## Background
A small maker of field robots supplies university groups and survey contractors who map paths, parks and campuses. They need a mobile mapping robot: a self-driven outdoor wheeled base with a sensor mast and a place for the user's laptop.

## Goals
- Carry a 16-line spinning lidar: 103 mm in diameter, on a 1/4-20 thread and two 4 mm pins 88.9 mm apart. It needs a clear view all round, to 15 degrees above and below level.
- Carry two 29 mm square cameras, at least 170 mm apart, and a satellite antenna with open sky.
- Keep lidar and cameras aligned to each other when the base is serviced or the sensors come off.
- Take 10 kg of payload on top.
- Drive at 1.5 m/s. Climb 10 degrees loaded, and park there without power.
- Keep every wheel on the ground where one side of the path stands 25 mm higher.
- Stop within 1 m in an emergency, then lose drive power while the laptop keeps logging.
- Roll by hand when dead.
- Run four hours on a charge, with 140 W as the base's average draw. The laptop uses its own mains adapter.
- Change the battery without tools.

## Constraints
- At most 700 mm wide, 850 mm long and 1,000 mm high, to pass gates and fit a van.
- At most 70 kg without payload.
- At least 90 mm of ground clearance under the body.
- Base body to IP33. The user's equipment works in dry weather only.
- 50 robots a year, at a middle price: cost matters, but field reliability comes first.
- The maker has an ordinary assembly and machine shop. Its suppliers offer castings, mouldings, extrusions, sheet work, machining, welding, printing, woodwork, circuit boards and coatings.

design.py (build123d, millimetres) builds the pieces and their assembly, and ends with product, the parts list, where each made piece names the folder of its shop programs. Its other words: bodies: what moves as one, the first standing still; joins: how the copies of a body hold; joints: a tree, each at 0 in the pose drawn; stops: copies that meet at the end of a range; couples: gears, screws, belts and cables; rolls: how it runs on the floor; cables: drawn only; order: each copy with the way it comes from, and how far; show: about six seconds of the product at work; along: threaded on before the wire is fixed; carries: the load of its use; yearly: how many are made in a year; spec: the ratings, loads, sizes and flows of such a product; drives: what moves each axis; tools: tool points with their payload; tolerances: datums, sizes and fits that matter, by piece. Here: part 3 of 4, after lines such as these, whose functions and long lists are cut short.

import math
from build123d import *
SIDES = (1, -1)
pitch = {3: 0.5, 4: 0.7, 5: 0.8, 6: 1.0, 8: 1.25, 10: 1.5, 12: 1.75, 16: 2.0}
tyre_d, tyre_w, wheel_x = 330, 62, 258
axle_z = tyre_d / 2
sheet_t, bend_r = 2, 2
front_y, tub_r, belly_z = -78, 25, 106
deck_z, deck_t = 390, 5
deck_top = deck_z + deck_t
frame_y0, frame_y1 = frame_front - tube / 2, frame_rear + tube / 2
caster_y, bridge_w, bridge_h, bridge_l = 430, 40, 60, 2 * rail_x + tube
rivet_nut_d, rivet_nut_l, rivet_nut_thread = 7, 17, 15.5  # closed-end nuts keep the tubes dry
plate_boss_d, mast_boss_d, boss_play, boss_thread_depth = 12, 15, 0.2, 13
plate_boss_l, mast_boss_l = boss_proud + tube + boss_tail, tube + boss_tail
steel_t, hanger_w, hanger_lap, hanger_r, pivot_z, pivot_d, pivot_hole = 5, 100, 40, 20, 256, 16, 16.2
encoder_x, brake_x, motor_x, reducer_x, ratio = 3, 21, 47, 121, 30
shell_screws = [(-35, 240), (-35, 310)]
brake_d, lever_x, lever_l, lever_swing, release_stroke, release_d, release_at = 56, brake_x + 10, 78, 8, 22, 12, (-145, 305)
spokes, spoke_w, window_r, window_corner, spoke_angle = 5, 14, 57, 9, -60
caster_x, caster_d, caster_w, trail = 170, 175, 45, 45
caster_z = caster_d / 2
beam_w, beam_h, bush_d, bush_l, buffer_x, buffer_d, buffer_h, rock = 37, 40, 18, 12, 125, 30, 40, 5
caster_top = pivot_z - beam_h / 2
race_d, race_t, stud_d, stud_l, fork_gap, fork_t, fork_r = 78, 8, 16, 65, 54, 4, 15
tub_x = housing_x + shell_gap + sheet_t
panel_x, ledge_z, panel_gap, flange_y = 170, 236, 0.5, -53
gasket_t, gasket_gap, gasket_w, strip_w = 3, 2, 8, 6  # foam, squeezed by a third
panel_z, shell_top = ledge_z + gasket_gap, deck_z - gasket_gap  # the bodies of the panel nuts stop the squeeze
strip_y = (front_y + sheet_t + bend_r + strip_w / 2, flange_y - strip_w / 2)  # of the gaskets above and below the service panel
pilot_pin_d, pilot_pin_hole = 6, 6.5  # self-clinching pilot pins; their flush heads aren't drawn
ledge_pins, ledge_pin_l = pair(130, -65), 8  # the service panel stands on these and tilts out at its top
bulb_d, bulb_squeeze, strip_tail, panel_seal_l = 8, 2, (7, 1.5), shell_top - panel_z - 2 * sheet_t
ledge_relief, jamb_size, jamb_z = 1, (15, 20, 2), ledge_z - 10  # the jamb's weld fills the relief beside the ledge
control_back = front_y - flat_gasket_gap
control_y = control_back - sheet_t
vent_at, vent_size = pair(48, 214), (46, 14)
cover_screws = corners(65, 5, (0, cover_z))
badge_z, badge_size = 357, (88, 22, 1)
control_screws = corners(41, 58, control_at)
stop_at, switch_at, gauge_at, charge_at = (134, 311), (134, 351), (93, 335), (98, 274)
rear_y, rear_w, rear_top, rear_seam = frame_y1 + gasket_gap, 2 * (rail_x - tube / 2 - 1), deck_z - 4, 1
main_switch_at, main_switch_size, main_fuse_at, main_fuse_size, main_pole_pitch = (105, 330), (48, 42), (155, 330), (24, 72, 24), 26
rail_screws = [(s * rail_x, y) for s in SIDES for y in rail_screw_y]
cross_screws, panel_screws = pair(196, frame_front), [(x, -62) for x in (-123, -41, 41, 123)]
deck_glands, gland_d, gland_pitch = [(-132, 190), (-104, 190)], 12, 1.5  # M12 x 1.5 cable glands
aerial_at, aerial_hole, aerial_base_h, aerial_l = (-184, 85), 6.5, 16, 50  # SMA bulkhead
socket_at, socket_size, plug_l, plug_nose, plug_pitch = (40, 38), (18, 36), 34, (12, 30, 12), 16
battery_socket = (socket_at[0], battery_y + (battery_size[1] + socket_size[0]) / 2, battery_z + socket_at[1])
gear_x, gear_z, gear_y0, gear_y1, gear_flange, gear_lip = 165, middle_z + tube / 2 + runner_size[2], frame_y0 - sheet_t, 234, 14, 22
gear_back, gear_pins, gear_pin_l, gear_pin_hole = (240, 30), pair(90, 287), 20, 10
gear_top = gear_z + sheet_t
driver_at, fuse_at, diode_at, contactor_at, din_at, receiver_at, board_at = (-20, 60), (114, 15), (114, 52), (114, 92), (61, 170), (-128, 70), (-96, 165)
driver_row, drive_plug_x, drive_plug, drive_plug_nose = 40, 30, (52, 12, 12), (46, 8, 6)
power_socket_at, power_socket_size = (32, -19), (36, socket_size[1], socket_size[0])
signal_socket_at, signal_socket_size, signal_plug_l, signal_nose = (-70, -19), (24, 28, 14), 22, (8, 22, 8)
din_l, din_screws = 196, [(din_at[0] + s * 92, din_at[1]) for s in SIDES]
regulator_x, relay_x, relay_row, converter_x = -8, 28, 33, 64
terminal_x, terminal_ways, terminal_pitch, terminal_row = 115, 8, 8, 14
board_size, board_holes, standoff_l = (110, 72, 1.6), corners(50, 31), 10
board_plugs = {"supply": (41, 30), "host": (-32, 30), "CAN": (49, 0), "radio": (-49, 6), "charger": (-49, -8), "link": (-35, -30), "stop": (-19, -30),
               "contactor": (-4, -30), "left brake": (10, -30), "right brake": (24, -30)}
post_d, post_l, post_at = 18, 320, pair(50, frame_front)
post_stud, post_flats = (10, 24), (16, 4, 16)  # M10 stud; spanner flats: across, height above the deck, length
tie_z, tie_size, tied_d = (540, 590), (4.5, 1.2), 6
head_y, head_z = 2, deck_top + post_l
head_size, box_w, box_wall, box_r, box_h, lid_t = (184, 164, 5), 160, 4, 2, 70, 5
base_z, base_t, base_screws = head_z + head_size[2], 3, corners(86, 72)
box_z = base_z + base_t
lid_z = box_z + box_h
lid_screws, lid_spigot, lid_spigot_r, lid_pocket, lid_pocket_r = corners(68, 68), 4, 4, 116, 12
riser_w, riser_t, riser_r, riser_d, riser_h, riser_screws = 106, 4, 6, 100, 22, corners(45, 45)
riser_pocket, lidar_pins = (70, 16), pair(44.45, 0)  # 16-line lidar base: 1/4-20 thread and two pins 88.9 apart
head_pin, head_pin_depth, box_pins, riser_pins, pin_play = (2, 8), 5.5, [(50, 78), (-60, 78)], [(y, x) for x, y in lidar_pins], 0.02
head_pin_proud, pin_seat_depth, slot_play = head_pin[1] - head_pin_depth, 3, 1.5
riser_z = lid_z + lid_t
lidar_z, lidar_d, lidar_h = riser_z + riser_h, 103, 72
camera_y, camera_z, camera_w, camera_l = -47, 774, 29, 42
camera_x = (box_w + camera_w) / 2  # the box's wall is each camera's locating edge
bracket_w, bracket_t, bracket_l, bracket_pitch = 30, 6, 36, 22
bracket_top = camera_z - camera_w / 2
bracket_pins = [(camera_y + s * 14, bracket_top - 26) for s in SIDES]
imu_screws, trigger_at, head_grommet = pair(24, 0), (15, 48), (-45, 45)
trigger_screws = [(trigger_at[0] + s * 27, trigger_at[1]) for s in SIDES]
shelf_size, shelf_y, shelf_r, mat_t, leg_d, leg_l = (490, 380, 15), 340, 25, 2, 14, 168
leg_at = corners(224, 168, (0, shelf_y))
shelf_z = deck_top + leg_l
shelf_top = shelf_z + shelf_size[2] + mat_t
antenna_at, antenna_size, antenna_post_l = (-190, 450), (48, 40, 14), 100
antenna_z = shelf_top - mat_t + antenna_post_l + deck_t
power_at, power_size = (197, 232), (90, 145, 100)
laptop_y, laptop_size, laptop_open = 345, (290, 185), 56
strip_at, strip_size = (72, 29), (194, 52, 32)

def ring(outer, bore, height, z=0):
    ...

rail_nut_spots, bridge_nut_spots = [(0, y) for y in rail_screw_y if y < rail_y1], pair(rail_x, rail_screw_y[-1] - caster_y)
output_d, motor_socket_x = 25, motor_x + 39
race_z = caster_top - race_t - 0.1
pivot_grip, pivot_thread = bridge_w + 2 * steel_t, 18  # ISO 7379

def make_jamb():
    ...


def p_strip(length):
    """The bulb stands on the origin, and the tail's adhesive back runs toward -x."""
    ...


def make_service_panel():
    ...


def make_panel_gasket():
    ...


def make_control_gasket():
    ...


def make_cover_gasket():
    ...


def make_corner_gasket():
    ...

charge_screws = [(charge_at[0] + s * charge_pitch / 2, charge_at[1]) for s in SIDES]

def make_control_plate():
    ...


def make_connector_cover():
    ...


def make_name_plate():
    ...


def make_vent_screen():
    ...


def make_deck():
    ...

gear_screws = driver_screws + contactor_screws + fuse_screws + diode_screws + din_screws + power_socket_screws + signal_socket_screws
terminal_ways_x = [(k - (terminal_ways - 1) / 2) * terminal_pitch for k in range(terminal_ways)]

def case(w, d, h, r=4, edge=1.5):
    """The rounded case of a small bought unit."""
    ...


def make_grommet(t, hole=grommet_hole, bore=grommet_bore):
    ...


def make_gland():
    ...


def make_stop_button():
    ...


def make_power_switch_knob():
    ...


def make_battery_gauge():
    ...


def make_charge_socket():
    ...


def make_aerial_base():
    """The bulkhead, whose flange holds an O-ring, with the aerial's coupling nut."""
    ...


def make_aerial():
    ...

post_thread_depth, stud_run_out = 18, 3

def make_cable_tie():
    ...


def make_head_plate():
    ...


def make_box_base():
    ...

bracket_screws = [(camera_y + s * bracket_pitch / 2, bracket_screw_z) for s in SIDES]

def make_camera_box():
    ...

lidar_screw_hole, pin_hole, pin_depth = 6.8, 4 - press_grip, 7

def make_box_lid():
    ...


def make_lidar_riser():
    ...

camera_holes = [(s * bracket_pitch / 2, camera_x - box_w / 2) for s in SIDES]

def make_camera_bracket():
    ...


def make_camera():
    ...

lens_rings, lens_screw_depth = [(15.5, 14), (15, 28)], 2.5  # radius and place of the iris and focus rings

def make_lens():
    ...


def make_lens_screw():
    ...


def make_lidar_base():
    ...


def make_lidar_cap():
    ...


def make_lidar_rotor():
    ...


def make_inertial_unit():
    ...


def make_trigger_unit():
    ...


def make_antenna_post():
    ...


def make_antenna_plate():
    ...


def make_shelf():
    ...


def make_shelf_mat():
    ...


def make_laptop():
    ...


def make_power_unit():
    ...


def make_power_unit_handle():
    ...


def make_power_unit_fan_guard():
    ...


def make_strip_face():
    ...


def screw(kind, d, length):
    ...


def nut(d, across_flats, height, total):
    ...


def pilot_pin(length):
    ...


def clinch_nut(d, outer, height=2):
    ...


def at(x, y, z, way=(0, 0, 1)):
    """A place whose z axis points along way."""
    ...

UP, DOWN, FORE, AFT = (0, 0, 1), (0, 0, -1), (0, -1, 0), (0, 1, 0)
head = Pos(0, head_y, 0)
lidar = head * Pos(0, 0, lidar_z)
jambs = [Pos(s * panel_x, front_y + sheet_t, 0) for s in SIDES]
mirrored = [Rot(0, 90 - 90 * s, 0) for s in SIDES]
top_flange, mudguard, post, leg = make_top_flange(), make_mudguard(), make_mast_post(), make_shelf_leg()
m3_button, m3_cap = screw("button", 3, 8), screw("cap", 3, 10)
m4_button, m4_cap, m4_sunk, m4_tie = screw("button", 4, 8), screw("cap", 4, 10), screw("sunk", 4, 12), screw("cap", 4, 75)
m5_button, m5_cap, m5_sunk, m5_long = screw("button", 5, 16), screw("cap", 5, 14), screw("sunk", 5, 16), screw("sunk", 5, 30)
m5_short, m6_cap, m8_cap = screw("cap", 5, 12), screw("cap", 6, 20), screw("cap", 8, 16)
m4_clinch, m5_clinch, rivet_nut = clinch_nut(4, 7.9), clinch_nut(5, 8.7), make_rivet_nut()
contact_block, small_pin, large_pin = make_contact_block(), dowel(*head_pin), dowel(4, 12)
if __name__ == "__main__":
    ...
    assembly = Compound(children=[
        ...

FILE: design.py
        *[j * Pos(0, 0, (jamb_z + shell_top) / 2) * m * make_jamb() for j, m in zip(jambs, mirrored)],  # Jamb
        *[at(s * tub_x, y, z, (s, 0, 0)) * m4_button for s in SIDES for y, z in shell_screws],  # Shell screw, thread lock
        make_service_panel(),  # Service panel-1
        *[j * Pos(0, 0, (panel_z + shell_top) / 2) * m * Pos(bulb_squeeze - bulb_d / 2, 0) * p_strip(panel_seal_l) for j, m in zip(jambs, mirrored)],  # Panel seal
        *[Pos(x, y, ledge_z - sheet_t) * pilot_pin(ledge_pin_l) for x, y in ledge_pins],  # Ledge pin
        *[Pos(x, y, shell_top) * m5_clinch for x, y in panel_screws],  # Panel nut
        *[Pos(0, y, z) * make_panel_gasket() for y, z in zip(strip_y, (shell_top, ledge_z))],  # Panel gasket
        *[Pos(s * (tub_x - tub_r), front_y + tub_r, deck_z - gasket_t / 2) * Rot(0, 90 - 90 * s, 0) * make_corner_gasket() for s in SIDES],  # Corner gasket
        *[at(x, front_y + sheet_t, z, AFT) * clinch_nut(3, 6.3, 1.5) for x, z in control_screws + cover_screws],  # Small clinch nut
        at(0, front_y, 0, FORE) * make_control_gasket(),  # Control gasket-1
        at(0, control_back, 0, FORE) * make_control_plate(),  # Control plate-1
        at(0, front_y, 0, FORE) * make_cover_gasket(),  # Cover gasket-1
        at(0, control_back, 0, FORE) * make_connector_cover(),  # Connector cover-1
        *[at(x, control_y, z, FORE) * m3_button for x, z in control_screws + cover_screws],  # Panel screw, thread lock
        at(0, front_y, badge_z, FORE) * make_name_plate(),  # Name plate-1
        at(0, front_y + sheet_t, vent_at[0][1], AFT) * make_vent_screen(),  # Vent screen-1
        at(stop_at[0], control_y, stop_at[1], FORE) * make_stop_button(),  # Emergency stop button-1
        at(stop_at[0], control_back, stop_at[1], FORE) * contact_block,  # Stop contact block-1
        at(switch_at[0], control_y, switch_at[1], FORE) * make_power_switch_knob(),  # Power switch knob-1
        at(switch_at[0], control_back, switch_at[1], FORE) * contact_block,  # Power switch-1
        at(gauge_at[0], control_y, gauge_at[1], FORE) * make_battery_gauge(),  # Battery gauge-1
        at(charge_at[0], control_y, charge_at[1], FORE) * make_charge_socket(),  # Charge socket-1
        *[at(x, control_y - 2, z, FORE) * screw("button", 3, 10) for x, z in charge_screws],  # Socket screw
        *[at(x, control_back, z, AFT) * nut(3, 5.5, 2.4, 4) for x, z in charge_screws],  # Socket nut

        Pos(0, 0, deck_z) * make_deck(),  # Deck-1
        *[Pos(x, y, deck_top) * m5_button for x, y in rail_screws + cross_screws],  # Deck screw, thread lock
        *[Pos(x, y, deck_top) * screw("button", 5, 10) for x, y in panel_screws],  # Panel top screw, thread lock
        *[Pos(x, y, deck_top) * make_gland() for x, y in deck_glands],  # Deck gland
        Pos(*aerial_at, deck_top) * make_aerial_base(),  # Aerial base-1
        Pos(*aerial_at, deck_top + aerial_base_h) * make_aerial(),  # Aerial-1
        at(*aerial_at, deck_z, DOWN) * nut(6, 8, 2, 2),  # Aerial nut-1
        *[Pos(x, y, deck_top) * post for x, y in post_at],  # Mast post
        *[Pos(x, y, z) * make_cable_tie() for x, y in post_at for z in tie_z],  # Cable tie
        *[Pos(x, y, base_z) * m6_cap for x, y in post_at],  # Mast screw, thread lock
        head * Pos(0, 0, head_z) * make_head_plate(),  # Head plate-1
        head * Pos(0, 0, base_z) * make_box_base(),  # Box base-1
        *[head * Pos(x, y, box_z) * m4_clinch for x, y in base_screws],  # Clinch nut
        *[head * at(x, y, head_z, DOWN) * m4_cap for x, y in base_screws],  # Base screw, thread lock
        head * Pos(*head_grommet, base_z) * make_grommet(base_t),  # Plate grommet-1
        head * Pos(0, 0, box_z) * make_inertial_unit(),  # Inertial unit-1
        head * Pos(*trigger_at, box_z) * make_trigger_unit(),  # Trigger unit-1
        *[head * Pos(x, y, box_z + 3) * m4_button for x, y in imu_screws + trigger_screws],  # Sensor screw, thread lock
        head * Pos(0, 0, box_z) * make_camera_box(),  # Camera box-1
        *[head * Pos(x, y, z) * small_pin for z in (box_z - head_pin_proud, lid_z - head_pin_depth) for x, y in box_pins],  # Head pin
        *[at(s * (box_w / 2 + head_pin_proud), y, z, (-s, 0, 0)) * small_pin for s in SIDES for y, z in bracket_pins],  # Head pin
        head * Pos(0, 0, lid_z) * make_box_lid(),  # Box lid-1
        *[head * at(x, y, base_z, DOWN) * m4_tie for x, y in lid_screws],  # Lid screw, thread lock
        head * Pos(0, 0, riser_z) * make_lidar_riser(),  # Lidar riser-1
        *[head * Pos(x, y, riser_z + riser_t) * m4_cap for x, y in riser_screws],  # Riser screw, thread lock
        *[lidar * Pos(x, y, -pin_depth) * large_pin for x, y in lidar_pins],  # Lidar pin
        *[head * Pos(x, y, lid_z) * large_pin for x, y in riser_pins],  # Riser pin
        head * at(0, 0, riser_z + riser_pocket[1], DOWN) * screw("cap", 6.35, 12.7),  # Lidar screw, thread lock-1
        lidar * make_lidar_base(),  # Lidar base-1
        lidar * ring(lidar_d + 1, 94, 3, 17),  # Lidar window ring-1
        lidar * ring(lidar_d - 1, 97, 38, 20),  # Lidar window-1
        lidar * make_lidar_cap(),  # Lidar cap-1
        lidar * make_lidar_rotor(),  # Lidar rotor-1
        *[at(s * box_w / 2, camera_y, bracket_top, (s, 0, 0)) * Rot(0, 0, 180) * make_camera_bracket() for s in SIDES],  # Camera bracket
        *[at(s * (box_w / 2 - box_wall), y, z, (-s, 0, 0)) * m4_cap for s in SIDES for y, z in bracket_screws],  # Bracket screw, thread lock
        *[Pos(s * camera_x, camera_y, camera_z) * make_camera() for s in SIDES],  # Camera
        *[at(s * camera_x, camera_y + y, bracket_top - bracket_t, DOWN) * m3_cap for s in SIDES for y, _ in camera_holes],  # Camera screw, thread lock
        *[at(s * camera_x, camera_y - camera_l / 2, camera_z, FORE) * make_lens() for s in SIDES],  # Lens
        *[Pos(s * camera_x, camera_y - camera_l / 2 - y, camera_z + r) * make_lens_screw() for s in SIDES for r, y in lens_rings],  # Lens lock screw

        *[Pos(x, y, deck_top) * leg for x, y in leg_at],  # Shelf leg
        *[at(x, y, deck_z, DOWN) * m5_sunk for x, y in leg_at],  # Leg screw, thread lock
        Pos(0, shelf_y, shelf_z) * make_shelf(),  # Shelf-1
        *[Pos(x, y, shelf_top - mat_t) * m5_long for x, y in leg_at],  # Shelf screw, thread lock
        Pos(0, shelf_y, shelf_top - mat_t) * make_shelf_mat(),  # Shelf mat-1
        Pos(*antenna_at, shelf_top - mat_t) * make_antenna_post(),  # Antenna post-1
        at(*antenna_at, shelf_z, DOWN) * m5_long,  # Antenna post screw, thread lock-1
        Pos(*antenna_at, antenna_z - deck_t) * make_antenna_plate(),  # Antenna plate-1
        Pos(*antenna_at, antenna_z) * m5_sunk,  # Antenna plate screw, thread lock-1
        Pos(*antenna_at, antenna_z) * case(*antenna_size, 10, 4),  # Satellite antenna-1
        Pos(0, laptop_y, shelf_top) * make_laptop(),  # Laptop-1
        Pos(*power_at, shelf_top) * make_power_unit(),  # Power unit-1
        Pos(*power_at, shelf_top + power_size[2]) * make_power_unit_handle(),  # Power unit handle-1
        at(power_at[0], power_at[1] - power_size[1] / 2, shelf_top + 55, FORE) * make_power_unit_fan_guard(),  # Power unit fan guard-1
        Pos(205, 400, shelf_top) * case(46, 96, 26),  # Laptop adapter-1
        Pos(45, 190, shelf_top) * Rot(0, 0, 30) * case(90, 52, 22, 25, 16),  # Mouse-1
        Pos(20, 268, shelf_top) * case(120, 48, 14),  # USB hub-1
        Pos(*strip_at, deck_top) * case(*strip_size[:2], 17, 10, 0.5),  # Power strip base-1
        Pos(*strip_at, deck_top + 17) * case(*strip_size[:2], strip_size[2] - 19, 10, 4),  # Power strip cover-1
        Pos(*strip_at, deck_top + strip_size[2] - 2) * make_strip_face(),  # Power strip face-1
        Pos(-175, 15, deck_top) * case(56, 40, 16),  # Satellite receiver-1
        Pos(-60, 270, deck_top) * case(110, 80, 34),  # Lidar interface box-1
        Pos(60, 135, deck_top) * case(50, 26, 18),  # Cord coupler-1
    ])


# The product

def n(name, *numbers):
    return [f"{name}-{k}" for k in numbers]


def first(name, count):
    return n(name, *range(1, count + 1))


def of_side(k, *names, each=1):
    return [f"{name}-{(k - 1) * each + i + 1}" for name in names for i in range(each)]


def made(name, material, finish, **more):
    return {name: {"folder": name.lower().replace(" ", "_"), "material": material, "finish": finish, **more}}


def bought(name, what, finish=None, grams=None, material=None, **more):
    words = {"bought": what, "finish": finish, "grams": grams, "material": material, **more}
    return {name: {key: value for key, value in words.items() if value is not None}}


def thread(male, d, lead, start, end):
    point = lambda p: list(p) if isinstance(p, tuple) else [0, 0, p]
    return {"male": male, "d": d, "pitch": lead, "from": point(start), "to": point(end)}


def pin_seat(pins, d):
    return {"at": [*pins[0], 1.5], "d": d + pin_play, "size": "H7"}


def put(copies, way=UP, travel=60, **more):
    return {"put": [copies] if isinstance(copies, str) else copies, "from": list(way), "travel": travel, **more}


def group(name, base, *steps):
    return {"group": name, "steps": [{"put": [base] if isinstance(base, str) else base}, *steps]}


def cable(d, start_way, points, end_way, finish="black rubber"):
    ways = [start_way, *[tuple(Vector(c[:3]) - Vector(a[:3])) for a, c in zip(points, points[2:])], end_way]
    ways = [p[3] if len(p) > 3 else w for p, w in zip(points, ways)]
    return {"d": d, "finish": finish, "through": [["base", list(p[:3]), [round(v, 3) for v in Vector(w).normalized()]] for p, w in zip(points, ways)]}


def coil(x, y, z, r, turns, start=0, rise=1.2):
    """Slack wound into a loose coil."""
    angles = [math.radians(start + 90 * k) for k in range(round(4 * turns) + 1)]
    return [(x + r * math.cos(a), y + r * math.sin(a), z + rise * k, (-math.sin(a), math.cos(a), 0)) for k, a in enumerate(angles)]


STEEL, SHEET, ALLOY, EXTRUDED, SHAFT = "mild steel S235", "aluminium 5052-H32", "aluminium 6061-T6", "aluminium 6063-T6", "steel C45"
WHITE, BLACK, GREY = "white paint", "black paint", "dark grey paint"
BLACK_ANODISED, GREY_ANODISED, STAINLESS, BLACK_FLAKE = "black anodised", "dark grey anodised", "stainless steel", "black zinc flake"
GEARMOTOR = "brushless motor 24 V 200 W 3000 rpm with shaft-mounted planetary reducer 30:1, adjustable power-off brake set to 0.4 to 0.5 N m with hand release and 1024-line encoder"
LIDAR = "16-line spinning lidar scanner with motor and encoder, 12 V 8 W"
CASTER, POWER_UNIT, STRIP = "swivel caster 175 x 45 for 200 kg, double ball race, M16 stud", "portable power station 250 Wh", "four-way mains socket outlet"
RELEASE, TERMINALS, LENS = "locking pull handle with Bowden cable and NC switch", "rail distribution block 41 A, two bridged rows of eight ways", "C-mount lens 6 mm"
STOP, SWITCH, ISOLATOR = "emergency stop button 22 mm, two NC contacts 24 V 6 A", "selector switch 22 mm, 30 V 6 A", "rotary battery switch 48 V 50 A, 48 mm body, sealed"
AERIAL, POWER_PLUG, P_STRIP = "2.4 GHz stub aerial on a sealed SMA bulkhead", "keyed two-pole battery plug 50 A", "self-adhesive EPDM sponge P-strip, 8 mm bulb"

pieces = {}

for entry in [
    *[made(name, STEEL, BLACK) for name in ("Lower cross tube", "Upright", "Lower rail", "Middle cross tube", "Runner", "Top cross tube", "Top rail", "Caster bridge", "Hanger")],
    made("Plate boss", STEEL, BLACK, threads=[thread(False, 6, pitch[6], 0, -boss_thread_depth)]),
    made("Mast boss", STEEL, BLACK, threads=[thread(False, post_stud[0], pitch[post_stud[0]], 0, -mast_boss_l)]),
    *[made(name, ALLOY, BLACK_ANODISED) for name in ("Drive plate", "Bearing housing", "Seal cap", "Rim barrel", "Caster beam", "Box base", "Camera box", "Box lid", "Camera bracket", "Shelf leg", "Antenna post", "Antenna plate")],
    made("Deck", ALLOY, BLACK_ANODISED),
    made("Lidar riser", ALLOY, GREY_ANODISED),
    made("Rim", ALLOY, "aluminium", inside=BLACK),
    made("Head plate", ALLOY, "aluminium"),
    made("Mast post", "free-cutting steel 11SMnPb30", BLACK, threads=[thread(True, post_stud[0], pitch[post_stud[0]], -stud_run_out, -post_stud[1])]),
    made("Axle", SHAFT, "blackened steel"),
    made("Hub", SHAFT, BLACK_FLAKE),
    made("Torque arm", STEEL, "zinc steel"),
    made("Axle spacer", "stainless steel 303", STAINLESS),
    *[made(name, SHEET, WHITE) for name in ("Front shell", "Service panel", "Right skirt", "Left skirt", "Top flange", "Mudguard", "Floor", "Battery door", "Rear panel")],
    made("Jamb", EXTRUDED, WHITE),
    *[made(name, SHEET, GREY_ANODISED) for name in ("Control plate", "Connector cover")],
    made("Name plate", SHEET, "grey anodised"),
    *[made(name, SHEET, "aluminium") for name in ("Battery tray", "Electronics plate")],
    *[made(name, "PA12", WHITE) for name in ("Right nose", "Left nose")],
    *[made(name, "foam", "black foam") for name in ("Battery pad", "Panel gasket", "Corner gasket", "Shell gasket", "Rear gasket")],
    made("Shelf", "plywood", "plywood"),
    *[made(name, "rubber EPDM", "black rubber") for name in ("Shelf mat", "Control gasket", "Cover gasket")],
    made("Controller board", "FR4", "green plastic"),

    bought("Reducer case", GEARMOTOR, "steel", 800),
    bought("Reducer carrier", GEARMOTOR, "steel", 330),
    bought("Reducer set screw", GEARMOTOR, "blackened steel", 0.5),
    bought("Reducer sun", GEARMOTOR, "steel", 15),
    bought("Motor housing", GEARMOTOR, BLACK, 230),
    bought("Motor stator", GEARMOTOR, "copper", 480),
    bought("Motor rotor", GEARMOTOR, "steel", 270),
    bought("Motor bearing", GEARMOTOR, "steel", 12),
    bought("Brake", GEARMOTOR, "zinc steel", 330),
    bought("Brake lever", GEARMOTOR, "zinc steel", 70),
    bought("Brake disc", GEARMOTOR, GREY, 20),
    bought("Encoder", GEARMOTOR, "black plastic", 30),
    bought("Encoder disc", GEARMOTOR, "steel", 4),
    *[bought(f"Axle bearing {part}", "BEARING 6204") for part in ("outer", "inner")],
    bought("Release guide", RELEASE, STAINLESS, 35, threads=[thread(True, release_d, 1, 0, -12)]),
    bought("Release handle", RELEASE, "red plastic", 20),
    bought("Release nut", "bulkhead nut M12 x 1", STAINLESS, 4, threads=[thread(False, release_d, 1, 0, 4)]),
    bought("Lip seal", "radial shaft seal 28 x 40 x 5", "black rubber", 5, "rubber NBR"),
    bought("Drive key", "parallel key DIN 6885 A 5 x 5 x 22", "steel", 4),
    bought("Hub key", "parallel key DIN 6885 A 6 x 6 x 18", "steel", 5),
    bought("Hub washer", "hardened shaft-end washer 8.4 x 30 x 4, 350 HV", BLACK_FLAKE, 20),
    bought("Torque washer", "wide washer 8.4 x 30 x 2.5", BLACK_FLAKE, 13),
    bought("Wave washer", "bearing preload wave washer 46.5 x 38 x 0.7, free height 2.7", "blackened steel", 3.1, "spring steel", flexible=True),
    bought("Torque bush", "flanged rubber mount 28 x 20 x 12, one of a pair, 60 Shore A", "black rubber", 3.5, "rubber NR"),
    bought("Torque sleeve", "steel spacer 12 x 8.4 x 13", "zinc steel", 6),
    bought("Rail seal", f"{P_STRIP}, {frame_y1 - frame_y0:g} long", "black foam", 6, "foam"),
    bought("Panel seal", f"{P_STRIP}, {panel_seal_l} long", "black foam", 3, "foam"),
    bought("Tyre", "foam-filled tyre 330 x 62 for 8 inch split rim", "black rubber", 1500, "rubber NR"),
    bought("Caster head", CASTER, "zinc steel", 250, threads=[thread(True, stud_d, pitch[stud_d], caster_top + stud_l, caster_top + 25)]),
    bought("Caster fork", CASTER, "zinc steel", 700),
    bought("Caster axle", CASTER, "zinc steel", 70),
    bought("Caster hub", CASTER, "grey plastic", 310, "PA6-GF30"),
    bought("Caster tyre", CASTER, "black rubber", 420, "rubber NR"),
    bought("Pivot bush", "flanged plain bush 16 x 18 x 12", "bronze", 7, "sintered bronze"),
    bought("Pivot screw", "shoulder screw ISO 7379 16 x 50 M12", "zinc steel", 130, threads=[thread(True, 12, pitch[12], -pivot_grip, -pivot_grip - pivot_thread)]),
    bought("Buffer", "rubber buffer 30 x 40 with M8 stud", "black rubber", 50, "rubber NR", threads=[thread(True, 8, pitch[8], 0, -13)]),
    # Rivet nuts are drawn without their lip and bulge, and heat-set inserts without their knurl
    bought("Rivet nut", "flush closed-end rivet nut M5", "zinc steel", 2.5, threads=[thread(False, 5, pitch[5], 0, -rivet_nut_thread)]),
    bought("Rail cap", "ribbed tube cap 40 x 20", "black plastic", 3, "LDPE"),
    bought("Bridge cap", "ribbed tube cap 60 x 40", "black plastic", 7, "LDPE"),
    bought("Ledge pin", f"self-clinching pilot pin {pilot_pin_d} x {ledge_pin_l}", STAINLESS, 2),
    bought("Drawer pin", f"self-clinching pilot pin {pilot_pin_d} x {gear_pin_l}", STAINLESS, 4.5),
    bought("Door screw", "knurled thumb screw DIN 464 M5 x 16", STAINLESS, 16, threads=[thread(True, 5, pitch[5], 0, -16)]),
    bought("Vent screen", "self-adhesive vent membrane on stainless mesh, 160 x 26, IP54", "black fabric", 8),
    *[bought(name, what, "zinc flake" if what.startswith(("ISO4762", "ISO7380", "ISO10642")) else None) for what, names in {
        "ISO7380 M3x8": ["Board screw, thread lock"],
        "ISO4762 M3x10": ["Camera screw, thread lock"],
        "ISO7380 M4x8": ["Shell screw, thread lock", "Resistor screw, thread lock", "Sensor screw, thread lock"],
        "ISO4762 M4x10": ["Riser screw, thread lock", "Bracket screw, thread lock", "Base screw, thread lock"],
        "ISO4762 M4x75": ["Lid screw, thread lock"],
        "ISO10642 M4x12": ["Cap screw, thread lock"],
        "ISO4762 M5x12": ["Rim screw, thread lock"],
        "ISO4762 M5x14": ["Reducer screw, thread lock"],
        "ISO10642 M5x16": ["Leg screw, thread lock", "Antenna plate screw, thread lock"],
        "ISO10642 M5x30": ["Shelf screw, thread lock", "Antenna post screw, thread lock"],
        "ISO4762 M6x20": ["Plate screw, thread lock", "Mast screw, thread lock"],
        "ISO4762 M8x16": ["Housing screw, thread lock"],
        "ISO4762 M8x25": ["Torque screw, thread lock"],
        "ISO7040 M12": ["Pivot nut"],
        "ISO7040 M16": ["Caster nut"],
        "ISO7089 M16": ["Caster washer"],
        "ISO7089 M12": ["Pivot washer"],
        "ISO10511 M3": ["Socket nut"],
        "ISO10511 M4": ["Unit nut", "Fuse nut"],
        "STUD M4x12": ["Unit stud", "Fuse stud"],
        "CLINCH M3": ["Small clinch nut"],
        "CLINCH M4": ["Clinch nut"],
        "CLINCH M5": ["Panel nut"],
        f"STANDOFF M3x{standoff_l}": ["Standoff"],
        "INSERT M5x8": ["Nose insert"],
        "ISO2338 2x8": ["Head pin"],
        "ISO2338 4x12": ["Lidar pin", "Riser pin"],
        "ISO2338 6x32": ["Plate pin"],
    }.items() for name in names],
    *[bought(name, "ISO7380 M5x16", STAINLESS) for name in ("Deck screw, thread lock", "Floor screw, thread lock", "Tray screw, thread lock", "Rear screw, thread lock", "Electronics plate screw, thread lock")],
    bought("Nose screw, thread lock", "ISO7380 M5x16", BLACK_FLAKE),
    bought("Panel screw, thread lock", "ISO7380 M3x8", BLACK_FLAKE),
    bought("Panel top screw, thread lock", "ISO7380 M5x10", STAINLESS),
    bought("Socket screw", "ISO7380 M3x10", BLACK_FLAKE),
    bought("Hub screw, thread lock", "ISO7380 M8x16", BLACK_FLAKE),
    bought("Wheel screw, thread lock", "ISO4762 M8x16", BLACK_FLAKE),
    bought("Lidar screw, thread lock", "socket cap screw 1/4-20 x 1/2", "stainless steel", 6, threads=[thread(True, 6.35, 1.27, 0, -12.7)]),

    bought("Battery", "LiFePO4 battery 25.6 V 25 Ah with protection board and thermistor", "#24407a plastic", 6000),
    *[bought(name, POWER_PLUG, "grey plastic", 30) for name in ("Battery plug", "Power plug")],
    bought("Power socket", "screw-down socket for the two-pole battery plug 50 A", "grey plastic", 40),
    bought("Signal plug", "keyed eight-pole plug 5 A", "black plastic", 10),
    bought("Signal socket", "screw-down socket for the eight-pole plug 5 A", "black plastic", 15),
    bought("Drive plug", "keyed plug with power and signal poles, 30 A", "green plastic", 20),
    bought("Cable tie", "cable tie 4.5 mm, weather-resistant", "black plastic", 1, "PA6"),
    bought("Battery strap", "webbing strap 25 mm with cam buckle", "black fabric", 45, "fabric"),
    bought("Motor driver", "dual brushless motor driver 24 V, 2 x 20 A peak, CAN, with a current limit for each quadrant, brake chopper, quick-stop input, safe torque off and logic supply", BLACK, 620),
    bought("Brake resistor", "aluminium-clad brake resistor 6.8 ohm 50 W", "gold anodised", 35),
    bought("Safety relay", "rail safety relay 24 V, two channels, force-guided contacts 6 A, two instant and two off-delayed, monitored reset", "yellow plastic", 220),
    bought("Charge diode", "ideal diode module 60 V 15 A with current-limited sense output", BLACK, 40),
    bought("Contactor", "DC contactor 50 A with mirror contact, coil 24 V 3 W", "black plastic", 180),
    bought("Main fuse", "covered holder with 40 A bolt-down fuse, 58 V", "black plastic", 40),
    bought("Fuse block", "fuse block with 15 A charge fuse and 5 A logic fuse on a 60 A bus, and 2 A link fuse on a stud of its own", "black plastic", 70),
    bought("Terminal rail", f"top hat rail EN 60715 35 x 7.5, {din_l} long", "zinc steel", 67),
    bought("Terminal block", TERMINALS, "blue plastic", 120),
    bought("Terminal bridge", TERMINALS, "copper", 6),
    bought("Payload converter", "rail DC-DC converter 24 V to 12 V 30 W", "grey plastic", 110),
    bought("Control converter", "rail DC-DC converter 9-36 V to regulated 24 V 30 W, common minus", "grey plastic", 120),
    bought("Radio receiver", "2.4 GHz remote control receiver 5 V with two fail-safe stop contacts and outside aerial", "black plastic", 30),
    bought("Aerial base", AERIAL, "brass", 9, threads=[thread(True, 6, 0.75, 0, -9)]),
    bought("Aerial", AERIAL, "black plastic", 4),
    bought("Aerial nut", "bulkhead nut M6 x 0.75", "brass", 0.4, threads=[thread(False, 6, 0.75, 0, 2)]),
    bought("Grommet", "push-in grommet 10 x 6 for 2 mm sheet", "black rubber", 1, "rubber EPDM"),
    bought("Deck gland", "GLAND M12", "black plastic"),
    bought("Plate grommet", "push-in grommet 22 x 16 for 3 mm plate", "black rubber", 2, "rubber EPDM"),
    # Each button is held by its ring nut, and its contact block clips on behind; nut and block are drawn as one
    bought("Emergency stop button", "red mushroom head 40 mm of the " + STOP, "#c8202c plastic", 30, threads=[thread(True, 22, 1, 0, -14)]),
    bought("Stop contact block", "contact block of the " + STOP, "black plastic", 35, threads=[thread(False, 22, 1, 0, -14)]),
    bought("Power switch knob", "knob of the " + SWITCH, "black plastic", 20, threads=[thread(True, 22, 1, 0, -14)]),
    bought("Power switch", "contact block of the " + SWITCH, "black plastic", 35, threads=[thread(False, 22, 1, 0, -14)]),
    bought("Main switch knob", "knob of the " + ISOLATOR, "red plastic", 30, threads=[thread(True, 22, 1, 0, -14)]),
    bought("Main switch", "body of the " + ISOLATOR, "black plastic", 140, threads=[thread(False, 22, 1, 0, -14)]),
    bought("Battery gauge", "push-in battery gauge 24 V", "#b9c4e0 plastic", 15),
    bought("Charge socket", "XT60 panel charge socket 30 A", "#d8d060 plastic", 8),

    bought("Lidar base", LIDAR, GREY, 300, threads=[thread(False, 6.35, 1.27, 0, 9)]),
    bought("Lidar window ring", LIDAR, "aluminium", 15),
    bought("Lidar window", LIDAR, "#1f3d4a plastic", 40),
    bought("Lidar cap", LIDAR, "#b4b2ac paint", 125),
    bought("Lidar rotor", LIDAR, "black plastic", 350),
    bought("Satellite antenna", "GNSS patch antenna with adhesive base", "#4a5058 plastic", 50),
    bought("Inertial unit", "inertial measurement unit, USB, 400 Hz", "orange paint", 55),
    bought("Trigger unit", "camera trigger unit, USB", "black plastic", 30),
    bought("Camera", "global-shutter USB camera 29 x 29, C mount, 3 W", BLACK, 75,
           threads=[thread(False, 25.4, 0.794, (0, -camera_l / 2, 0), (0, 4.5 - camera_l / 2, 0)), *[thread(False, 3, pitch[3], (0, y, -camera_w / 2), (0, y, 5 - camera_w / 2)) for y, _ in camera_holes]]),
    bought("Lens", LENS, BLACK, 80, threads=[thread(True, 25.4, 0.794, 0, -4), *[thread(False, 2, 0.4, (0, r, z), (0, r - lens_screw_depth - 1, z)) for r, z in lens_rings]]),
    bought("Lens lock screw", LENS, "brass", 0.5, threads=[thread(True, 2, 0.4, 2, -lens_screw_depth)]),
    bought("Laptop", "laptop computer 30 W", "black plastic", 1300),
    bought("Laptop adapter", "laptop adapter 19 V 65 W", "black plastic", 250),
    bought("Mouse", "wireless mouse", "#55555a plastic", 80),
    bought("USB hub", "seven-port USB 3 hub, self-powered from 12 V, 0.9 A a port", "#3a3a40 plastic", 120),
    bought("Power unit", POWER_UNIT, "#55555c plastic", 2100),
    bought("Power unit handle", POWER_UNIT, "black plastic", 40),
    bought("Power unit fan guard", POWER_UNIT, "#c4c2bc plastic", 5),
    bought("Power strip base", STRIP, "#b5d334 plastic", 130),
    bought("Power strip cover", STRIP, "white plastic", 90),
    bought("Power strip face", STRIP, "#c8e04a plastic", 15),
    bought("Cord coupler", "in-line cord plug and socket", "grey plastic", 40),
    bought("Satellite receiver", "GNSS receiver, USB", "#4a5f8a plastic", 45),
    bought("Lidar interface box", "lidar interface box 12 V with Ethernet", "#1c2440 plastic", 220),
]:
    pieces.update(entry)

bodies = {"base": [], "lidar rotor": ["Lidar rotor-1"], "release handle": ["Release handle-1"],
          "caster beam": ["Caster beam-1", *[copy for name in ("Pivot bush", "Buffer", "Caster head", "Caster washer", "Caster nut") for copy in first(name, 2)]]}
joints = [
    {"name": "caster beam", "type": "hinge", "on": "base", "moves": "caster beam", "at": [0, caster_y, pivot_z], "axis": [0, 1, 0], "range": [-rock, rock], "holds_by": "load"},
    {"name": "lidar", "type": "hinge", "on": "base", "moves": "lidar rotor", "at": [0, head_y, lidar_z + 30], "axis": [0, 0, 1]},
    {"name": "brake release", "type": "slide", "on": "base", "moves": "release handle", "at": [release_at[0], rear_y, release_at[1]], "axis": [0, 1, 0], "range": [0, release_stroke],
     "holds_by": ["Release guide-1", "Release handle-1"]},
]
drive_list = [{"joint": "lidar", "by": ["Lidar base-1", "Lidar rotor-1"], "rated": 0.02, "peak": 0.05, "speed": 3600}]
couples, joins, side_steps = [], [], {"bosses": [], "pins": [], "drive": [], "caster": [], "shell": [], "nose": [], "wheel": [], "camera": []}
gearmotor_parts = ("Reducer case", "Reducer carrier", "Reducer set screw", "Reducer sun", "Motor housing", "Motor stator", "Motor rotor", "Brake", "Brake lever", "Brake disc", "Encoder", "Encoder disc")

for k, s, side in ((1, 1, "right"), (2, -1, "left")):
    one, two = lambda name: f"{name}-{k}", lambda name: of_side(k, name, each=2)
    out, inward, skirt, nose = (s, 0, 0), (-s, 0, 0), f"{side.title()} skirt-1", f"{side.title()} nose-1"
    keyway = (0, -s * math.sin(math.radians(spoke_angle)), math.cos(math.radians(spoke_angle)))
    bodies[f"{side} wheel"] = [*of_side(k, "Reducer carrier", "Reducer set screw", "Axle", "Drive key", "Hub key", "Hub", "Hub washer", "Hub screw, thread lock", "Rim", "Rim barrel", "Tyre"),
                               *two("Axle bearing inner"), *two("Axle spacer"), *of_side(k, "Rim screw, thread lock", each=spokes), *of_side(k, "Wheel screw, thread lock", each=4)]
    bodies[f"{side} rotor"] = of_side(k, "Motor rotor", "Reducer sun", "Brake disc", "Encoder disc")
    bodies[f"{side} brake lever"] = [one("Brake lever")]
    bodies[f"{side} fork"] = of_side(k, "Caster fork", "Caster axle")
    bodies[f"{side} caster wheel"] = of_side(k, "Caster hub", "Caster tyre")
    joints += [
        {"name": f"{side} wheel", "type": "hinge", "on": "base", "moves": f"{side} wheel", "at": [s * wheel_x, 0, axle_z], "axis": [1, 0, 0]},
        {"name": f"{side} rotor", "type": "hinge", "on": "base", "moves": f"{side} rotor", "at": [s * (motor_x + reducer_x) / 2, 0, axle_z], "axis": [1, 0, 0]},
        {"name": f"{side} brake lever", "type": "hinge", "on": "base", "moves": f"{side} brake lever", "at": [s * lever_x, 0, axle_z], "axis": [0, -s, 0], "range": [0, lever_swing]},
        {"name": f"{side} swivel", "type": "hinge", "on": "caster beam", "moves": f"{side} fork", "at": [s * caster_x, caster_y, race_z], "axis": [0, 0, 1]},
        {"name": f"{side} caster wheel", "type": "hinge", "on": f"{side} fork", "moves": f"{side} caster wheel", "at": [s * caster_x, caster_y + trail, caster_z], "axis": [1, 0, 0]},
    ]
    couples.append({"follows": f"{side} rotor", "drive": f"{side} wheel", "ratio": ratio, "between": [one("Reducer sun"), one("Reducer carrier")], "unit": True})
    couples.append({"follows": f"{side} brake lever", "drive": "brake release", "ratio": lever_swing / release_stroke, "cable": True})
    drive_list.append({"joint": f"{side} wheel", "by": [one("Motor stator"), one("Motor rotor")], "rated": 15, "peak": 30, "speed": 520, "brake": True})

    posts, bosses = two("Upright"), of_side(k, "Plate boss", each=4)
    joins += [[a, b, "weld"] for a, b in [  # MIG fillets on the frame, TIG on the shell
        (posts[0], "Lower cross tube-1"), (posts[1], "Lower cross tube-3"), (one("Lower rail"), "Lower cross tube-2"),
        *[(post_name, one("Lower rail")) for post_name in posts], *zip(posts, first("Middle cross tube", 2)), *zip(posts, first("Top cross tube", 2)),
        *[(boss, posts[i // 2]) for i, boss in enumerate(bosses)], (one("Mast boss"), "Top cross tube-1"),
        *[(one("Top rail"), other) for other in [*first("Top cross tube", 2), "Caster bridge-1"]], (one("Hanger"), "Caster bridge-1"),
        *[(one("Runner"), tube_name) for tube_name in first("Middle cross tube", 2)],
        (skirt, one("Top flange")), (skirt, one("Mudguard")), (one("Jamb"), "Front shell-1")]]
    bracket_dowels = of_side(k + 2, "Head pin", each=2)
    joins += [[a, b, "press"] for a, b in [
        *zip(two("Plate pin"), posts), (one("Rail cap"), one("Top rail")), (one("Bridge cap"), "Caster bridge-1"),
        *[(b, one("Axle")) for b in two("Axle bearing inner")], (one("Lip seal"), one("Seal cap")), (one("Pivot bush"), "Caster beam-1"),
        *[(b, nose) for b in two("Nose insert")], (one("Ledge pin"), "Front shell-1"), (one("Drawer pin"), "Rear panel-1"),
        *[(b, "Camera box-1") for b in two("Head pin") + bracket_dowels], (one("Lidar pin"), "Lidar riser-1"), (one("Riser pin"), "Box lid-1")]]

    axle_bearings = list(zip(two("Axle bearing outer"), two("Axle bearing inner")))
    reducer_screws = of_side(k, "Reducer screw, thread lock", each=4)
    side_steps["bosses"] += [put(bosses, out, 30)]
    side_steps["pins"] += [put([*two("Plate pin"), one("Bridge cap")], out, 40)]
    side_steps["drive"] += [
        group(f"{side} cap", one("Seal cap"), put(one("Lip seal"), out, 20)),
        group(f"{side} axle unit", one("Bearing housing"),
              put(list(axle_bearings[0]), out), put(one("Axle"), inward, 110), put(two("Axle spacer")[0], out, 70), put(list(axle_bearings[1]), out),
              put(two("Axle spacer")[1], out), put(one("Wave washer"), out), put(f"@{side} cap", out), put(of_side(k, "Cap screw, thread lock", each=4), out, 40),
              put(one("Drive key"), keyway), put(one("Hub key"), keyway)),
        group(f"{side} gearmotor", one("Torque arm"),
              put(of_side(k, *gearmotor_parts) + two("Motor bearing"), inward, 30),
              *[{"put": some, "path": [[-s * 60, 0, 0], [0, y, 0]]} for some, y in ((reducer_screws[:2], -s * 60), (reducer_screws[2:], s * 60))],
              put(two("Torque bush")[0], out, 20), put(two("Torque bush")[1], inward, 20), put(one("Torque sleeve"), inward, 20)),
        group(f"{side} drive", one("Drive plate"),
              put(one("Brake resistor"), inward, 20), put(two("Resistor screw, thread lock"), inward, 30),
              put(f"@{side} axle unit", out), put(of_side(k, "Housing screw, thread lock", each=4), out, 80),
              put(f"@{side} gearmotor", inward, 50), put(one("Torque washer"), inward, 20), put(one("Torque screw, thread lock"), inward, 40),
              put(one("Hub"), out, 40), put(one("Hub washer"), out, 20), put(one("Hub screw, thread lock"), out, 30)),
        put(f"@{side} drive", out, 230), put(of_side(k, "Plate screw, thread lock", each=4), out, 30)]
    side_steps["caster"] += [
        put(one("Pivot bush"), (0, s, 0), 20), put(one("Buffer"), UP, 20),
        put(of_side(k, "Caster head", "Caster fork", "Caster axle", "Caster hub", "Caster tyre"), DOWN, 80), put(one("Caster washer"), UP, 30), put(one("Caster nut"), UP, 30)]
    side_steps["shell"] += [group(f"{side} shell", skirt, put(one("Top flange"), UP, 20), put(one("Mudguard"), inward, 30)), put(f"@{side} shell", out, 300)]
    side_steps["nose"] += [group(f"{side} nose", nose, put(two("Nose insert"), UP, 20)), put(f"@{side} nose", FORE, 60), put(two("Nose screw, thread lock"), UP, 30)]
    side_steps["wheel"] += [
        group(f"{side} wheel", one("Rim barrel"), put(one("Tyre"), out, 70), put(one("Rim"), out, 40), put(of_side(k, "Rim screw, thread lock", each=spokes), inward, 50)),
        put(f"@{side} wheel", out, 80), put(of_side(k, "Wheel screw, thread lock", each=4), out, 40)]
    side_steps["camera"] += [
        put(bracket_dowels, out, 10), put(one("Camera bracket"), out, 20), put(two("Bracket screw, thread lock"), inward, 20),
        put(one("Camera"), UP, 20), put(two("Camera screw, thread lock"), DOWN, 40), put([one("Lens"), *two("Lens lock screw")], FORE, 20)]

rivet_tubes = [  # the tube that each rivet nut is set in, and the side that it comes from
    ([name for k in (1, 2) for name in [f"Top rail-{k}"] * len(rail_nut_spots) + ["Caster bridge-1"]] + n("Top cross tube", 1, 1), UP),
    (n("Lower cross tube", 1, 1, 3, 3) + first("Lower rail", 2), DOWN), (n("Lower cross tube", 2, 2, 3, 3), UP), (n("Upright", 2, 4) * 4, AFT), (n("Middle cross tube", 1, 1), FORE)]
rivet_steps, count = [], 0
for tubes, way in rivet_tubes:
    nuts = n("Rivet nut", *range(count + 1, count + len(tubes) + 1))
    joins += [[a, b, "crimp"] for a, b in zip(nuts, tubes)]
    rivet_steps.append(put(nuts, way, 20))
    count += len(tubes)

unit_studs, base_nuts = first("Unit stud", len(gear_screws)), first("Clinch nut", len(base_screws))
rail_units = ["Terminal block-1", "Payload converter-1", "Safety relay-1", "Control converter-1"]
cover_nuts = n("Small clinch nut", 5, 6, 7, 8)
shelf_units, deck_units = ["Laptop-1", "Power unit-1", "Laptop adapter-1", "Mouse-1", "USB hub-1"], ["Power strip base-1", "Satellite receiver-1", "Lidar interface box-1", "Cord coupler-1"]
joins += [[a, "Electronics plate-1", "press"] for a in unit_studs + first("Standoff", 4)] + [[a, "Box base-1", "press"] for a in base_nuts]
joins += [[a, "Service panel-1", "press"] for a in first("Panel nut", 4) + first("Small clinch nut", 4)] + [["Battery gauge-1", "Control plate-1", "snap"]]
joins += [[a, "Electronics plate-1", "snap"] for a in first("Grommet", 2)] + [["Plate grommet-1", "Box base-1", "snap"]]
joins += [[a, "Front shell-1", "press"] for a in cover_nuts] + [[a, "Rear panel-1", "press"] for a in first("Fuse stud", 2)]
joins += [[a, b, "press"] for a, b in [("Battery plug-1", "Battery-1"), ("Power plug-1", "Power socket-1"), ("Signal plug-1", "Signal socket-1"), *[(a, "Motor driver-1") for a in first("Drive plug", 2)]]]
joins += [[a, "Terminal rail-1", "snap"] for a in rail_units] + [[a, "Terminal block-1", "press"] for a in first("Terminal bridge", 2)]
joins += [[a, f"Mast post-{k}", "tie"] for k in (1, 2) for a in of_side(k, "Cable tie", each=len(tie_z))]
joins += [[a, b, "tie"] for a in first("Battery strap", 2) for b in ("Battery-1", "Battery tray-1")]
joins += [[a, b, "glue"] for a, b in [  # adhesive tape or a self-adhesive back
    ("Name plate-1", "Service panel-1"), ("Vent screen-1", "Front shell-1"), ("Rear gasket-1", "Middle cross tube-2"), ("Battery pad-1", "Battery tray-1"), ("Shelf mat-1", "Shelf-1"),
    *zip(first("Shell gasket", 2), first("Drive plate", 2)), ("Control gasket-1", "Service panel-1"), ("Cover gasket-1", "Front shell-1"), ("Panel gasket-2", "Front shell-1"),
    *zip(first("Rail seal", 2), first("Top rail", 2)), *[(a, "Service panel-1") for a in first("Panel seal", 2)],
    ("Panel gasket-1", "Service panel-1"), *[(a, "Deck-1") for a in first("Corner gasket", 2)], ("Radio receiver-1", "Electronics plate-1"), ("Satellite antenna-1", "Antenna plate-1")]]
joins += [[a, "Shelf mat-1", "glue"] for a in shelf_units] + [[a, "Deck-1", "glue"] for a in deck_units]

# Frame and shells are welded in jigs and coated before anything is fitted; beads under the deck, the floor and the gaskets are ground flush.
# After welding, the bosses are faced on the mill. Then they are tapped, the hangers' pivot holes drilled in line and the dowel holes reamed, all from one jig on the frame.
# Tightening: mast posts 35 N m with thread lock, caster nuts 80 N m. The drives' screws take their standard torque.
order = [
    {"put": ["Lower cross tube-1"]}, put(n("Upright", 1, 3), UP, 30), put(first("Lower rail", 2), AFT, 20), put("Lower cross tube-2", UP, 30),
    put(n("Upright", 2, 4), AFT, 20), put("Lower cross tube-3", AFT, 30), put("Middle cross tube-1", FORE, 30), put("Middle cross tube-2", AFT, 30), *side_steps["bosses"],
    put(first("Runner", 2), UP, 130), put(first("Top cross tube", 2), UP, 20), put(first("Mast boss", 2), UP, 30), put(first("Top rail", 2), UP, 50),
    put("Caster bridge-1", AFT, 30), put(first("Hanger", 2), DOWN, 50), *rivet_steps, *side_steps["pins"], put(first("Rail cap", 2), FORE, 20),
    put(first("Rail seal", 2), FORE, 300), *side_steps["drive"],
    put("Floor-1", DOWN, 20), put(first("Floor screw, thread lock", 6), DOWN, 20),
    group("tray", "Battery tray-1", put("Battery pad-1", UP, 30), {"put": first("Battery strap", 2), "in_place": "threaded"}),
    {"put": ["@tray"], "path": [[0, 0, 6], [0, 200, 0], [0, 0, -150]]}, put(first("Tray screw, thread lock", 4), UP, 20),
    group("rear panel", "Rear panel-1", put(first("Drawer pin", 2) + first("Fuse stud", 2), AFT, 30), put("Main fuse-1", FORE, 20), put(first("Fuse nut", 2), FORE, 30),
          put("Main switch knob-1", AFT, 30), put("Main switch-1", FORE, 30), put(["Release guide-1", "Release handle-1"], AFT, 60), put("Release nut-1", FORE, 60)),
    put("Rear gasket-1", AFT, 20), put("@rear panel", AFT, 60), put(first("Rear screw, thread lock", 4), AFT, 20),
    group("casters", "Caster beam-1", *side_steps["caster"]),
    put("@casters", DOWN, 100), put("Pivot screw-1", FORE, 80), put("Pivot washer-1", AFT, 30), put("Pivot nut-1", AFT, 30),
    *side_steps["shell"], put(first("Shell gasket", 2), FORE, 10),
    group("front", "Front shell-1", put(first("Jamb", 2), AFT, 60), put(cover_nuts, AFT, 10), put(first("Ledge pin", 2), DOWN, 20), put("Panel gasket-2", UP, 10), put("Vent screen-1", AFT, 30),
          put("Cover gasket-1", FORE, 10), put("Connector cover-1", FORE, 10), put(n("Panel screw, thread lock", 5, 6, 7, 8), FORE, 20)),
    put("@front", FORE, 70), put(of_side(1, "Shell screw, thread lock", each=2), (1, 0, 0), 20), put(of_side(2, "Shell screw, thread lock", each=2), (-1, 0, 0), 20),
    group("electronics", "Electronics plate-1", put(unit_studs, DOWN, 20), put(first("Standoff", 4), DOWN, 20), put(first("Grommet", 2), FORE, 10),
          group("rail", "Terminal rail-1", put(rail_units, UP, 20), put(first("Terminal bridge", 2), UP, 40)),
          put("@rail", UP, 30), put(["Motor driver-1", "Contactor-1", "Fuse block-1", "Charge diode-1", "Power socket-1", "Signal socket-1", "Radio receiver-1", "Controller board-1"], UP, 60),
          put(first("Unit nut", len(gear_screws)), UP, 70), put(first("Board screw, thread lock", 4), UP, 30)),
    put("@electronics", FORE, 330), put(first("Electronics plate screw, thread lock", 2), FORE, 50),
    *[{"put": plugs, "path": [way, [0, -120, 0]]} for plugs, way in ((first("Drive plug", 2), [0, 0, 15]), (["Power plug-1"], [20, 0, 0]), (["Signal plug-1"], [-15, 0, 0]))],
    group("service panel", "Service panel-1", put(first("Panel nut", 4), UP, 10), put(first("Small clinch nut", 4), AFT, 10), put("Panel gasket-1", UP, 10),
          put(first("Panel seal", 2), AFT, 30), put(["Name plate-1", "Control gasket-1"], FORE, 10)),
    {"put": ["@service panel"], "path": [[0, 0, 6], [0, -50, 0]]},
    group("controls", "Control plate-1", put(["Emergency stop button-1", "Power switch knob-1", "Battery gauge-1", "Charge socket-1"], FORE, 30),
          put(["Stop contact block-1", "Power switch-1"], AFT, 30), put(first("Socket screw", 2), FORE, 20), put(first("Socket nut", 2), AFT, 20)),
    put("@controls", FORE, 50), put(first("Panel screw, thread lock", 4), FORE, 20),
    group("deck", "Deck-1", put(first("Deck gland", 2), UP, 20), put(["Aerial base-1", "Aerial-1"], UP, 20), put("Aerial nut-1", DOWN, 10),
          put(first("Corner gasket", 2), DOWN, 10), put(first("Shelf leg", 4), UP, 20), put(first("Leg screw, thread lock", 4), DOWN, 25)),
    put("@deck", UP, 20), put(first("Deck screw, thread lock", 14), UP, 25), put(first("Panel top screw, thread lock", 4), UP, 25), put(first("Mast post", 2), UP, 40),
    *side_steps["nose"], *side_steps["wheel"],
    put("Head plate-1", UP, 20), put(first("Mast screw, thread lock", 2), UP, 30),
    group("lidar", "Lidar riser-1", put(first("Lidar pin", 2), UP, 20), put(n("Lidar base", 1) + ["Lidar window ring-1", "Lidar window-1", "Lidar cap-1", "Lidar rotor-1"], UP, 20),
          put("Lidar screw, thread lock-1", DOWN, 35)),
    group("lid", "Box lid-1", put(first("Riser pin", 2), UP, 20), put("@lidar", UP, 20), put(first("Riser screw, thread lock", 4), UP, 100)),
    group("box base", "Box base-1", put(base_nuts, UP, 10), put("Plate grommet-1", UP, 15), put(["Inertial unit-1", "Trigger unit-1"], UP, 20), put(first("Sensor screw, thread lock", 4), UP, 30)),
    group("head", "Camera box-1", put(n("Head pin", 1, 2), DOWN, 10), put(n("Head pin", 3, 4), UP, 10), *side_steps["camera"],
          put("@lid", UP, 20), put("@box base", DOWN, 40), put(first("Lid screw, thread lock", 4), DOWN, 90)),
    put("@head", UP, 40), put(first("Base screw, thread lock", 4), DOWN, 20),
    put(["Power strip base-1", "Power strip cover-1", "Power strip face-1"], UP, 20), put(deck_units[1:], UP, 20),
    group("shelf", "Shelf-1", put("Shelf mat-1", UP, 20), put("Antenna post-1", UP, 20), put("Antenna post screw, thread lock-1", DOWN, 40),
          put("Antenna plate-1", UP, 20), put("Antenna plate screw, thread lock-1", UP, 30), put("Satellite antenna-1", UP, 20)),
    put("@shelf", UP, 20), put(first("Shelf screw, thread lock", 4), UP, 40),
    put(["Power unit-1", "Power unit handle-1", "Power unit fan guard-1"], UP, 20), put(["Mouse-1", "USB hub-1", "Laptop adapter-1"], UP, 20), put("Laptop-1", UP, 20),
    {"put": first("Cable tie", 2 * len(tie_z)), "in_place": "tied"},
    put("Battery-1", AFT, 520), {"put": ["Battery plug-1"], "path": [[20, 0, 0], [0, 60, 0]]}, put("Battery door-1", AFT, 20), put(first("Door screw", 4), AFT, 20),
]

# Supply rails
#   25.6 V traction, 40 A: battery, main fuse, main switch, power plug, the fuses' bus, contactor, motor driver; 6 mm2, return by the terminal block's minus row.
#     The controller board fills the driver's link through 47 ohm and closes the contactor once the link has 22 V. That thin lead leaves the rail through the 2 A link fuse.
#     Above 30 V the driver's chopper turns braking energy into the two resistors on the drive plates, 100 W together and 260 W for a stop.
#   25.6 V logic, 5 A: the bus, logic fuse, power switch, the terminal block's plus row; to both converters, the driver's logic and the gauge.
#   24 V regulated, 1.25 A: control converter to the safety relay and the controller board, and from there to both brakes and the contactor coil; 1 A in all.
#   29.2 V charge, 10 A: charge socket, charge diode, charge fuse, the bus; 2.5 mm2. It charges with the main switch on and the power switch off.
#     The diode keeps the socket dead, and the board won't drive while it senses a charger there.
#   5 V, 0.5 A and 3.3 V, 0.2 A: made on the controller board, for its logic and the radio receiver.
#   12 V, 2.5 A: payload converter to the lidar interface box and the lidar.
#   Upper equipment, 100 W: power unit, power strip, laptop adapter, laptop. The power unit's 12 V outlet feeds the USB hub,
#     which gives 5 V to the cameras (0.6 A each), inertial unit, trigger unit and satellite receiver. The controller board has its own USB bridge.
#   Its mains is the power unit's own floating, protected output; it stays in double-insulated cords and cases, and has no link to the base's metal.
# Each motor (20 A peak, 2.5 mm2 with Hall leads), encoder and resistor has its lead to a drive plug of the motor driver, which the controller board commands by CAN.
# Each brake (0.3 A) and the contactor coil (0.13 A) has its switch on the controller board, and the safety relay feeds all three.
# The stop button, the radio's fail-safe contacts and the release handle's switch lie in the safety relay's loop. When it opens, the relay's instant contacts
# make the driver stop on a ramp of 1.5 m/s2; after 1.2 s its delayed contacts take the driver's enable and the three coils' feed away (stop category 1).
# It resets only on the board's command, and only if the contactor's mirror contact shows it open.
# The brakes park the robot, and stop it only if the supply fails: 2 x 0.5 N m x 30 / 165 mm = 182 N; 228 N with the gears' friction.
# Each is set to 0.4 to 0.5 N m, as 20% more would make that 273 N and lift the casters. The driver's push cap is set by each robot's weighed mass.
# The leads from the frame end in the four plugs at the drawer's front. Its three leads to the deck lie in service loops, and those to the service panel let it lie aside.
# A lead with several cores is one cable to one terminal, and the small plugs aren't drawn
RIGHT, LEFT, RED = (1, 0, 0), (-1, 0, 0), "red rubber"
driver_top, terminal_top, board_top = gear_top + 31, gear_top + 38.5, gear_z + standoff_l + board_size[2]
plug = {name: (board_at[0] + x, board_at[1] + y, board_top) for name, (x, y) in board_plugs.items()}
relay_top, converter_top, diode_top, block_y = gear_top + 60.5, gear_top + 48.5, gear_top + 18, control_back + 38
plus, minus = ([(terminal_x + x, din_at[1] + y, terminal_top) for x in terminal_ways_x] for y in (-terminal_row, terminal_row))
relay_front, relay_rear = ([(relay_x + x, din_at[1] + y, relay_top) for x in (-13, -4.5, 4.5, 13)] for y in (-relay_row, relay_row))
regulator_in, regulator_out = ([(regulator_x + x, din_at[1] + y, converter_top) for x in (-13.5, -4.5, 4.5, 13.5)] for y in (-terminal_row, terminal_row))
converter_in = [(converter_x + x, din_at[1] - terminal_row, converter_top) for x in (-9, 9)]
fuse = {name: (fuse_at[0] + x, fuse_at[1] + y, gear_top + 25) for name, (x, y) in
        {"bus in": (-20, -9), "bus out": (-20, 9), "logic": (0, -9), "charge": (0, 9), "link": (20, -9), "link stud": (20, 9)}.items()}
contactor_in, load_stud = (contactor_at[0], contactor_at[1] - 15.5, gear_top + 45), [(contactor_at[0] + s * 4.5, contactor_at[1] + 11, gear_top + 45) for s in SIDES]
main_fuse_ends = [(main_fuse_at[0], rear_y - main_fuse_size[2], main_fuse_at[1] - s * main_pole_pitch / 2) for s in SIDES]
main_switch_ends = [(main_switch_at[0] + x, rear_y - main_switch_size[1] - 4, main_switch_at[1] + 14 + z) for x, z in ((main_pole_pitch / 2 + 7, 0), (-main_pole_pitch / 2, 7))]
poles = [[(battery_socket[0] + x, battery_socket[1], battery_socket[2] + s * plug_pitch / 2, RIGHT) for x in (-plug_nose[2], plug_l)] for s in SIDES]
drawer_poles = [[(power_socket_at[0] + power_socket_size[0] / 2 + x, power_socket_at[1] + s * plug_pitch / 2, gear_top + 3 + power_socket_size[2] / 2, LEFT)
                 for x in (plug_l, -plug_nose[2])] for s in SIDES]
drawer_feed = [(power_socket_at[0] - 8, power_socket_at[1] + s * plug_pitch / 2, gear_top + 3 + power_socket_size[2]) for s in SIDES]
signal_in = [(signal_socket_at[0] - signal_socket_size[0] / 2 - signal_plug_l, signal_socket_at[1] + y, gear_top + 3 + signal_socket_size[2] / 2) for y in (-8, 0, 8)]
signal_out = [(signal_socket_at[0], signal_socket_at[1] + y, gear_top + 3 + signal_socket_size[2]) for y in (-8, 0, 8)]
lever_z = axle_z + lever_l


def driver_front(x):
    return (driver_at[0] + x, driver_at[1] - driver_row, driver_top + drive_plug[2])


def driver_rear(x):
    return (driver_at[0] + x, driver_at[1] + driver_row, driver_top)


def round_edge(s, y):
    """Up through the gap beside the drawer."""
    return [(s * 183, y, gear_z + 12, UP)]


def bowden():
    """The sheath stands on the left lever, and the wire goes on to the right one."""
    way = [(release_at[0], rear_y + sheet_t - 45, release_at[1], FORE), (-164, 162, 300), (-183, 128, 274), (-162, 78, 246), (-105, 22, lever_z), (-lever_x - 2, 0, lever_z, RIGHT)]
    sheath = cable(5, FORE, way, RIGHT)
    wire = cable(1.5, FORE, [(release_at[0], rear_y + sheet_t - 11 - release_stroke, release_at[1]), *way, (lever_x, 0, lever_z)], RIGHT, "steel")
    for one, index, body in ((sheath, -1, "left brake lever"), (wire, 0, "release handle"), (wire, -2, "left brake lever"), (wire, -1, "right brake lever")):
        one["through"][index][0] = body
    return [sheath, wire]


def through_gland(k):
    return [(*deck_glands[k], z, UP) for z in (deck_z - 5, deck_top + 23)]


def along_post(k):
    return [(post_at[k][0], post_at[k][1] + (post_d + tied_d) / 2, z, DOWN) for z in tie_z[::-1]]


cables = [
    cable(7, UP, [(motor_socket_x, 0, axle_z + 39), (107, 2, 235), (164, 8, 250), *round_edge(1, 10), (154, 14, 333), (71, 18, 354), driver_front(46)], DOWN),  # right motor
